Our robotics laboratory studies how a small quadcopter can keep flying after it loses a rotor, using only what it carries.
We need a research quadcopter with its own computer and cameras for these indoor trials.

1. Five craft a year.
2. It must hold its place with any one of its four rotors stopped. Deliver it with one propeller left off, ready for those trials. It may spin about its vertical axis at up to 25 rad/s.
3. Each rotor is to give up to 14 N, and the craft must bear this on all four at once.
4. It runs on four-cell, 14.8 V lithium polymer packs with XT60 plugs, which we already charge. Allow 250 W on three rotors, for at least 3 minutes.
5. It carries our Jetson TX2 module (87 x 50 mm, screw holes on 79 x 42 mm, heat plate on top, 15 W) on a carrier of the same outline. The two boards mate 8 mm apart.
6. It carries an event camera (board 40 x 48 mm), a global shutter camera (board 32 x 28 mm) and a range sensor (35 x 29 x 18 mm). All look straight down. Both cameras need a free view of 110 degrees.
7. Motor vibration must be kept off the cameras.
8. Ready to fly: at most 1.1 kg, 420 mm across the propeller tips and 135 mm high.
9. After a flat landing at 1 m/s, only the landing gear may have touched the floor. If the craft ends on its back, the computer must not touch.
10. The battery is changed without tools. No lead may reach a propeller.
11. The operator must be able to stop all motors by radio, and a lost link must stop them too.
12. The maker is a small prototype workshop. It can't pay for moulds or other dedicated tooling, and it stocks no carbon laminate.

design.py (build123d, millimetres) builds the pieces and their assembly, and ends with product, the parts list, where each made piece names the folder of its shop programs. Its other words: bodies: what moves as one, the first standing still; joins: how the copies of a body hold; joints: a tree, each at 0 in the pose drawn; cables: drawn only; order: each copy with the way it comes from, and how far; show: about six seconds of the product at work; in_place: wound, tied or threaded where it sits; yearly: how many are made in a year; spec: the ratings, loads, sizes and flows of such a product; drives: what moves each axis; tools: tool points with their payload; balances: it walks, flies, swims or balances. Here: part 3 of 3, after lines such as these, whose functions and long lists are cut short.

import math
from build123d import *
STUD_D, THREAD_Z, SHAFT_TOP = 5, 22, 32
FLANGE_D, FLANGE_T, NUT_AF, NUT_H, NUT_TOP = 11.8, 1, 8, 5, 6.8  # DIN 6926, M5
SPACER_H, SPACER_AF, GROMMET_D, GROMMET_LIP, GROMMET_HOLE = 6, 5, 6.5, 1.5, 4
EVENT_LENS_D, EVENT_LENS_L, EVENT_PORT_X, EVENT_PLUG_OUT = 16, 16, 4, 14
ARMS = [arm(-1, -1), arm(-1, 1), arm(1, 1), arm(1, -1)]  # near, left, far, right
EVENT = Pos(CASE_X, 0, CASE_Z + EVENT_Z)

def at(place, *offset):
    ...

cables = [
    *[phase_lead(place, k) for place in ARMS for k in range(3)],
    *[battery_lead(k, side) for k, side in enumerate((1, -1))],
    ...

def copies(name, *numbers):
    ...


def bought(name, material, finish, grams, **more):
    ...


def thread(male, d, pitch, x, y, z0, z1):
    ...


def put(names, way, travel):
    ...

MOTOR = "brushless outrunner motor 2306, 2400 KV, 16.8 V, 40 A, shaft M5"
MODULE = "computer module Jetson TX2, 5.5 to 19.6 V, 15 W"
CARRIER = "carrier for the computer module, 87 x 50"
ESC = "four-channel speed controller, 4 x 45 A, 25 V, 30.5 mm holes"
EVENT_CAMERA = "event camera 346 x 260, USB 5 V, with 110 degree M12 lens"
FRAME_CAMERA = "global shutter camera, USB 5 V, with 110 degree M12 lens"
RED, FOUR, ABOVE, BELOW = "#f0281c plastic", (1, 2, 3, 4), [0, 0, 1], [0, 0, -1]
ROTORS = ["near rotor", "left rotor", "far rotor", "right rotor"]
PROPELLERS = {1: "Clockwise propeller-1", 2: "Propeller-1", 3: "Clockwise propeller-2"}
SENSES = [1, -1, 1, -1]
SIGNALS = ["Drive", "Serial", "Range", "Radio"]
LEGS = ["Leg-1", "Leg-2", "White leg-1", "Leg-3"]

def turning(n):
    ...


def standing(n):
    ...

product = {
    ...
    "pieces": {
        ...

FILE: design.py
        "Lead sleeve": bought(MOTOR, "polyolefin", "black rubber", 0.1),
        "Bearing outer ring": bought(MOTOR, "bearing steel", "steel", 0.7),
        "Bearing inner ring": bought(MOTOR, "bearing steel", "steel", 0.3),
        "Bell cap": bought(MOTOR, "aluminium 7075", "black anodised", 2.6),
        "Flux ring": bought(MOTOR, "mild steel", "#23231f paint", 4.2),
        "Magnets": bought(MOTOR, "neodymium", "nickel", 4.5),
        "Motor shaft": bought(MOTOR, "titanium", "steel", 2, threads=[thread(True, STUD_D, 0.8, 0, 0, THREAD_Z, SHAFT_TOP)]),
        "Shaft washer": bought(MOTOR, "brass", "brass", 0.06),
        "Shaft clip": bought(MOTOR, "spring steel", "blackened steel", 0.1),
        "Propeller": bought("propeller 5 x 4.3, three blades, anticlockwise", "polycarbonate", "#fa4a1e plastic", 4.3),
        "Clockwise propeller": bought("propeller 5 x 4.3, three blades, clockwise", "polycarbonate", "#fa4a1e plastic", 4.3),
        "Propeller nut": bought("flanged nylon-insert lock nut M5, DIN 6926", "aluminium", "black anodised", 0.7, threads=[thread(False, STUD_D, 0.8, 0, 0, 0, NUT_H)]),
        "Tape wrap": bought("PVC insulating tape, 19 wide", "PVC", "#2c2a2a plastic", 0.8, flexible=True),
        "Tape patch": bought("silver cloth tape", "fabric", "#b4b4b8 plastic", 0.05, flexible=True),
        "Antenna tape": bought("silver cloth tape, narrow", "fabric", "#d0d0d0 plastic", 0.02, flexible=True),
        "Foot tie": bought("cable tie 2.5 x 100, nylon, 80 N", "pa66", "black plastic", 0.2, flexible=True),
        "Guard tie": bought("cable tie 2.5 x 160, nylon, 80 N", "pa66", "black plastic", 0.2, flexible=True),
        "Tray tie": bought("cable tie 2.5 x 100, nylon, 80 N", "pa66", "black plastic", 0.2, flexible=True),
        "Arm tie": bought("cable tie 2.5 x 160, nylon, 80 N", "pa66", "black plastic", 0.2, flexible=True),
        "Lead tie": bought("cable tie 2.5 x 160, nylon, 80 N", "pa66", "black plastic", 0.2, flexible=True),
        "Bundle tie": bought("cable tie 2.5 x 100, nylon, 80 N", "pa66", "black plastic", 0.2, flexible=True),
        "Safety tie": bought("cable tie 2.5 x 100, nylon, 80 N", "pa66", "black plastic", 0.2, flexible=True),

        "Harness sleeve": bought("shrink sleeve 4.8, 26 long", "polyolefin", "black rubber", 0.2, flexible=True),
        "Harness tape": bought("silver cloth tape, wound on", "fabric", "#d0d0d0 plastic", 0.1, flexible=True),
        "Wing tape": bought("silver cloth tape, short", "fabric", "#b4b4b8 plastic", 0.03, flexible=True),
        "Tongue tape": bought("white cloth tape, short", "fabric", "#f0e8e8 plastic", 0.03, flexible=True),
        "Plate film": bought("black self-adhesive film", "PET", "#181416 plastic", 0.15, flexible=True),
        "Edge strip": bought("self-adhesive silicone sponge, 2 thick, cut to 86 x 7", "silicone", "black rubber", 0.3, flexible=True),
        "End strip": bought("self-adhesive silicone sponge, 2 thick, cut to 30 x 6", "silicone", "black rubber", 0.1, flexible=True),
        "Speed controller": bought(ESC, "FR4", "#1a1a1a plastic", 12),
        "Solder pads": bought(ESC, "copper", "gold", 0.6),
        "Capacitor": bought("electrolytic capacitor 1000 uF 35 V, low ESR", "aluminium", "#202838 plastic", 3.8),
        "Battery socket": bought("XT60 connector, pin half, 60 A, 180 A for seconds", "PA6", "#f0b414 plastic", 3.5),
        "Cup sleeve": bought("shrink sleeve 6.4, lined with glue, 10 long", "polyolefin", "black rubber", 0.1, flexible=True),
        "Computer fuse": bought("in-line fuse 3 A, 32 V, insulated, with leads", "PA6", "#2a2a2a plastic", 0.5),
        "Battery plug": bought("XT60 connector, sleeve half, 60 A, 180 A for seconds", "PA6", "#f0b414 plastic", 3.5),
        "Battery": bought("lithium polymer battery pack 4S, 14.8 V, 1500 mAh, 120 C, leads 105 long", "lithium polymer", "#c4c6c8 plastic", 172),
        "Balance plug": bought("balance plug, five ways, 2.5 mm pitch, on the pack's leads", "PA6", "white plastic", 0.4),
        "Battery strap": bought("hook-and-loop strap 20 x 220", "fabric", "#1a1a1a fabric", 4, flexible=True),
        "Strap buckle": bought("buckle loop for 20 mm webbing", "acetal", "#e0303a plastic", 0.8),
        "Receiver": bought("radio receiver 2.4 GHz, 5 V", "ABS", "#4c4e58 plastic", 2),
        "Heat plate": bought(MODULE, "aluminium", "aluminium", 56),
        "Module board": bought(MODULE, "FR4", "#b8b48a plastic", 19),
        "Module underside": bought(MODULE, "aluminium", "#5c5c66 plastic", 13),
        "Carrier board": bought(CARRIER, "FR4", "#8c8c6c plastic", 22),
        "Carrier connectors": bought(CARRIER, "PBT", "#34343c plastic", 9),
        "Carrier pins": bought(CARRIER, "brass", "gold", 1),
        "USB sockets": bought(CARRIER, "stainless steel", "nickel", 4),
        "USB plug": bought("USB-A plug, moulded on its lead", "PVC", "black plastic", 5),
        "Jumper plug": bought("jumper lead socket, 2.54 mm", "PA6", "black plastic", 0.15),
        "Antenna": bought("film antenna 2.4 and 5 GHz, self-adhesive", "PET", "#202020 plastic", 0.3, flexible=True),
        "Event camera board": bought(EVENT_CAMERA, "FR4", "#8a6a3c plastic", 18),
        "Event camera lens": bought(EVENT_CAMERA, "aluminium and glass", "black anodised", 9),
        "Event camera plug": bought("USB micro-B plug, angled left, moulded on its lead", "PVC", "black plastic", 4),
        "Frame camera board": bought(FRAME_CAMERA, "FR4", "#c0aa88 plastic", 6),
        "Frame camera lens": bought(FRAME_CAMERA, "aluminium and glass", "black anodised", 6),
        "Trigger socket": bought(FRAME_CAMERA, "PA6", "white plastic", 0.3),
        "Frame camera plug": bought("USB micro-B plug, angled right, moulded on its lead", "PVC", "black plastic", 2),
        "Range sensor": bought("LED time-of-flight range sensor, 5 V", "ABS", "black plastic", 8),
        "Range sensor plug": bought("crimp plug, four ways, 1 mm pitch", "PA6", "white plastic", 0.1),
        "Drive socket": bought("board socket JST SH, eight ways, 1 mm pitch", "PA6", "white plastic", 0.15),
        "Drive plug": bought("crimp plug JST SH, eight ways, 1 mm pitch", "PA6", "white plastic", 0.1),
        "Serial socket": bought("board socket JST PH, three ways, 2 mm pitch", "PA6", "white plastic", 0.4),
        "Serial plug": bought("crimp plug JST PH, three ways, 2 mm pitch", "PA6", "white plastic", 0.2),
        "Range socket": bought("board socket JST SH, four ways, 1 mm pitch", "PA6", "white plastic", 0.1),
        "Range plug": bought("crimp plug JST SH, four ways, 1 mm pitch", "PA6", "white plastic", 0.05),
        "Radio socket": bought("board socket JST SH, three ways, 1 mm pitch", "PA6", "white plastic", 0.1),
        "Radio plug": bought("crimp plug JST SH, three ways, 1 mm pitch", "PA6", "white plastic", 0.05),
        "Loader socket": bought("board socket JST SH, six ways, 1 mm pitch, for the programmer", "PA6", "white plastic", 0.1),
        "Damper": bought("rubber ball damper 14 mm, for 2 mm seats", "rubber", "black rubber", 1.2),
        "Grommet": bought("silicone grommet M3 for a 4 mm hole", "silicone", "#5aa0dc rubber", 0.1),
        "Spacer": bought("nylon hexagon pillar, tapped M3 through, 6 long", "pa6", "natural white nylon", 0.1, threads=[thread(False, 3, 0.5, 0, 0, 0, -SPACER_H)]),
        "Thumb nut": bought("nylon thumb nut M2", "pa6", "natural white nylon", 0.1, threads=[thread(False, 2, 0.4, 0, 0, 0, 4.5)]),
        "Cradle screw": bought("nylon pan head screw M2.5 x 8", "pa6", "natural white nylon", 0.1, threads=[thread(True, 2.5, 0.45, 0, 0, 0, -8)]),
        "Leg sleeve": bought("round spacer for M3, plain bore 3.2, outside 4.5, 5 long", "brass", "nickel", 0.33),
        "Leg washer": bought("small washer ISO 7092 M3, 3.2 x 6 x 0.5", "steel", "blackened steel", 0.08),
        "Dowel": {"bought": "ISO2338 3x14"},
        "Motor screw": {"bought": "ISO4762 M3x12", "finish": "blackened steel"},
        "Foot screw": {"bought": "ISO7380 M3x12", "finish": "blackened steel"},
        "Guard screw": {"bought": "ISO7380 M3x30", "finish": "blackened steel"},
        "Stack screw": {"bought": "ISO7045 M3x25", "finish": "blackened steel"},
        "Stack nut": {"bought": "ISO10511 M3"},
        "Case screw": {"bought": "ISO4762 M2x25", "finish": "stainless steel"},
        "Board screw": {"bought": "TAPPING 2.2x6.5"},
        "Housing insert": {"bought": "INSERT M3x4"},
        "Foot insert": {"bought": "INSERT M3x4"},
        "Cradle insert": {"bought": "INSERT M2.5x4"},
        "Tray insert": {"bought": "INSERT M2x3"},
    },
    "bodies": {"frame": ["Frame plate-1"],
               **{name: turning(k + 1) + ([PROPELLERS[k], f"Propeller nut-{k}"] if k in PROPELLERS else []) for k, name in enumerate(ROTORS)}},
    # Screws in metal threads are locked: the motors' with medium thread locker, the others by a nylon patch, which doesn't craze the plastics
    "joins": [
        # The inserts are knurled and melted in with a hot tip
        *[[f"Housing insert-{n}", "Centre housing-1", "press"] for n in FOUR],
        *[[f"Foot insert-{n}", f"Computer foot-{n}", "press"] for n in FOUR],
        *[[f"Tray insert-{n}", "Tray-1", "press"] for n in range(1, 7)],
        *[[f"Cradle insert-{n}", "Camera cradle-1", "press"] for n in (1, 2)],
        *[[f"Damper-{n}", piece, "snap"] for n in FOUR for piece in ("Centre housing-1", "Tray-1")],
        *[[f"Safety tie-{n}", "Tray-1", "tie"] for n in FOUR],  # each also passes through the housing, with slack
        *[[f"Dowel-{n}", "Frame plate-1", "press"] for n in FOUR],
        *[[f"{name} socket-1", "Flight board-1", "solder"] for name in SIGNALS + ["Loader"]],
        *[[f"Grommet-{n}", "Flight board-1", "snap"] for n in FOUR],
        *[[f"Tape wrap-{n}", "Frame plate-1", "glue"] for n in FOUR],
        *[[f"Tape patch-{n}", f"Tape wrap-{n}", "glue"] for n in FOUR],
        *[[f"Foot tie-{n}", f"Computer foot-{n}", "tie"] for n in FOUR],
        *[[f"{name}-{n}", f"Guard-{n}", "glue"] for name in ("Antenna", "Antenna tape") for n in (1, 2)],
        ["Wing tape-1", "Tray-1", "glue"],
        ["Tongue tape-1", "Tray-1", "glue"],
        ["Plate film-1", "Heat plate-1", "glue"],
        ["Heat grille-1", "Heat plate-1", "glue"],  # silicone adhesive, which bears the heat
        *[[f"{name} strip-{n}", "Heat plate-1", "glue"] for name in ("Edge", "End") for n in (1, 2)],
        ["Harness tape-1", "USB plug-1", "glue"],
        ["Guard tie-1", "Guard-2", "tie"],
        ["Tray tie-1", "Tray-1", "tie"],
        ["Arm tie-1", "Frame plate-1", "tie"],
        ["Lead tie-1", "Tape wrap-4", "tie"],
        ["Capacitor-1", "Solder pads-1", "solder"],
        ["Capacitor-1", "Centre housing-1", "glue"],  # a dab of hot-melt, which peels off
        ["Computer fuse-1", "Centre housing-1", "glue"],  # likewise
        *[[f"Cup sleeve-{n}", "Battery socket-1", "glue"] for n in (1, 2)],
        ["Battery socket-1", "Centre housing-1", "glue"],  # epoxy
        ["Receiver-1", "Computer foot-3", "glue"],  # by double-sided tape
        # Plugs are held by their sprung contacts, and pull out by hand
        ["Battery plug-1", "Battery socket-1", "press"],
        *[[f"USB plug-{n}", "USB sockets-1", "press"] for n in (1, 2)],
        *[[f"Jumper plug-{n}", "Carrier pins-1", "press"] for n in (1, 2, 3)],
        ["Event camera plug-1", "Event camera board-1", "press"],
        ["Frame camera plug-1", "Frame camera board-1", "press"],
        ["Range sensor plug-1", "Range sensor-1", "press"],
        *[[f"{name} plug-1", f"{name} socket-1", "press"] for name in SIGNALS],
        ["Drive plug-2", "Speed controller-1", "press"],
        ["Event camera lens-1", "Event camera board-1", "glue"],
        ["Frame camera lens-1", "Frame camera board-1", "glue"],
        ["Trigger socket-1", "Frame camera board-1", "solder"],
        ["Battery pad-1", "Tray-1", "glue"],
        # The strap is drawn tight through its buckle and closes by hook and loop
        ["Battery strap-1", "Battery-1", "tie"],
        ["Battery strap-1", "Tray-1", "tie"],
        ["Battery strap-1", "Strap buckle-1", "sew"],
    ],
    "joints": [{"name": name, "type": "hinge", "on": "frame", "moves": name, "at": list(place.position), "axis": [0, 0, sense]} for name, place, sense in zip(ROTORS, ARMS, SENSES)],
    # 4 mN m an ampere: 20 A without a break and 40 A at most; 2400 rpm a volt on 14.8 V
    "drives": [{"joint": name, "by": [f"Stator core-{k + 1}", f"Magnets-{k + 1}"], "rated": 0.08, "peak": 0.16, "speed": 213000, "brake": False} for k, name in enumerate(ROTORS)],
    "tools": [{"on": "Event camera lens-1", "at": list(at(EVENT, 0, 0, -EVENT_LENS_L)), "payload_kg": 0}],  # it carries only its own sensors
    "balances": True,
    "cables": cables,
    "order": [
        {"put": ["Frame plate-1"]},
        put(copies("Dowel", *FOUR), ABOVE, 20),
        *[put(standing(n) + turning(n), ABOVE, 20) for n in FOUR],
        put(LEGS, BELOW, 20),
        put(copies("Leg sleeve", *range(1, 17)), BELOW, 70),
        put(copies("Leg washer", *range(1, 17)), BELOW, 70),
        put(copies("Motor screw", *range(1, 17)), BELOW, 70),
        # The main leads are soldered into the socket's cups and sleeved on the bench, away from the housing
        {"group": "battery lead", "steps": [{"put": ["Battery socket-1"]}, put(copies("Cup sleeve", 1, 2), [0, -1, 0], 10)]},
        {"group": "housing", "steps": [
            {"put": ["Centre housing-1"]},
            put(copies("Housing insert", *FOUR), ABOVE, 10),
            put(copies("Damper", *FOUR), BELOW, 12),
            put(["@battery lead"], [0, 1, 0], 30),
            put(["Computer fuse-1"], BELOW, 15)]},
        put(["@housing"], BELOW, 30),
        put(copies("Computer foot", *FOUR), ABOVE, 20),
        put(copies("Foot insert", *FOUR), ABOVE, 10),
        put(copies("Foot screw", *FOUR), ABOVE, 30),
        put(copies("Stack screw", *FOUR), ABOVE, 30),
        {"group": "speed controller", "steps": [{"put": ["Speed controller-1", "Solder pads-1"]}, put(["Capacitor-1"], BELOW, 15)]},
        put(["@speed controller"], BELOW, 30),
        put(copies("Spacer", *FOUR), BELOW, 20),
        {"group": "flight board", "steps": [
            {"put": ["Flight board-1"]},
            put([f"{name} socket-1" for name in SIGNALS + ["Loader"]], BELOW, 10),
            put(copies("Grommet", *FOUR), BELOW, 8)]},
        put(["@flight board"], BELOW, 25),
        put(copies("Stack nut", *FOUR), BELOW, 15),
        put(copies("Drive plug", 1, 2) + ["Serial plug-1"], [0, -1, 0], 8),
        put(["Radio plug-1"], [0, 1, 0], 4),
        {"put": copies("Tape wrap", *FOUR), "in_place": "wound"},
        put(copies("Tape patch", *FOUR), ABOVE, 10),
        put(["Receiver-1"], ABOVE, 20),
        {"group": "event camera", "steps": [
            {"put": ["Camera case-1"]},
            put(["Event camera board-1", "Event camera lens-1"], ABOVE, 30),
            put(copies("Board screw", *FOUR), ABOVE, 20)]},
        {"group": "frame camera", "steps": [
            {"put": ["Camera cradle-1"]},
            put(copies("Cradle insert", 1, 2), ABOVE, 10),
            put(["Frame camera board-1", "Frame camera lens-1", "Trigger socket-1"], ABOVE, 25),
            put(copies("Board screw", 5, 6), ABOVE, 15)]},
        {"group": "tray", "steps": [
            {"put": ["Tray-1"]},
            put(copies("Tray insert", *range(1, 7)), BELOW, 10),
            put(["@event camera"], BELOW, 20),
            put(copies("Case screw", *FOUR), BELOW, 30),
            put(["Thumb nut-1"], ABOVE, 15),
            put(["@frame camera"], BELOW, 20),
            put(copies("Cradle screw", 1, 2), ABOVE, 15),
            put(["Sensor hood-1"], BELOW, 20),
            put(["Range sensor-1"], BELOW, 30),
            put(copies("Case screw", 5, 6), BELOW, 35),
            put(["Range sensor plug-1"], ABOVE, 15),
            put(["Battery pad-1"], BELOW, 30),
            put(["Wing tape-1", "Tongue tape-1"], ABOVE, 10),
            put(["Event camera plug-1"], [0, -1, 0], 20),
            put(["Frame camera plug-1"], [1, 0, 0], 20),
            {"put": ["Tray tie-1"], "in_place": "tied"}]},
        put(["@tray"], BELOW, 40),
        {"put": copies("Safety tie", *FOUR), "in_place": "threaded"},
        put(["Range plug-1"], [1, 0, 0], 10),
        {"group": "computer", "steps": [
            {"put": ["Carrier board-1", "Carrier connectors-1", "Carrier pins-1", "USB sockets-1"]},
            put(["Module board-1", "Heat plate-1", "Module underside-1"], ABOVE, 15),
            put(["Plate film-1"], ABOVE, 10),
            put(["Guard-1"], [-1, 0, 0], 20),
            put(["Guard-2"], [1, 0, 0], 20),
            put(copies("Antenna", 1, 2), ABOVE, 10),
            put(copies("Antenna tape", 1, 2), [-1, 0, 0], 10),
            {"put": ["Guard tie-1"], "in_place": "tied"},
            put(["Heat grille-1"], ABOVE, 15),
            put(["Edge strip-1"], [-1, 0, 0], 10),
            put(["Edge strip-2"], [1, 0, 0], 10),
            put(["End strip-1"], [0, -1, 0], 10),
            put(["End strip-2"], [0, 1, 0], 10),
            *[put([name], BELOW, 15) for name in copies("Jumper plug", 1, 2, 3)]]},
        put(["@computer"], ABOVE, 30),
        put(copies("Guard screw", *FOUR), ABOVE, 35),
        put(copies("USB plug", 1, 2), [1, 0, 0], 20),
        {"put": ["Harness sleeve-1"], "in_place": "threaded"},
        {"put": ["Harness tape-1"], "in_place": "wound"},
        {"put": copies("Foot tie", *FOUR) + ["Arm tie-1", "Lead tie-1", "Bundle tie-1"], "in_place": "tied"},
        put(["Battery-1", "Balance plug-1"], BELOW, 40),
        {"put": ["Battery strap-1"], "in_place": "threaded"},
        put(["Strap buckle-1"], [-1, 0, 0], 10),  # it comes sewn to the strap
        put(list(PROPELLERS.values()), ABOVE, 25),
        put(copies("Propeller nut", 1, 2, 3), ABOVE, 15),
        put(["Battery plug-1"], [0, 1, 0], 15),
    ],
    "show": [
        {"move": {name: 1080 for name in ROTORS}, "seconds": 2},
        {"move": {name: 3960 for name in ROTORS[1:]}, "seconds": 4, "steady": True},
    ],
    "spec": {
        "grams": 800,
        "volts": 14.8,
        "watts": 250,
        "loads": [{"on": f"Motor base-{n}", "newtons": 14, "way": ABOVE} for n in FOUR],  # full thrust
    },
}
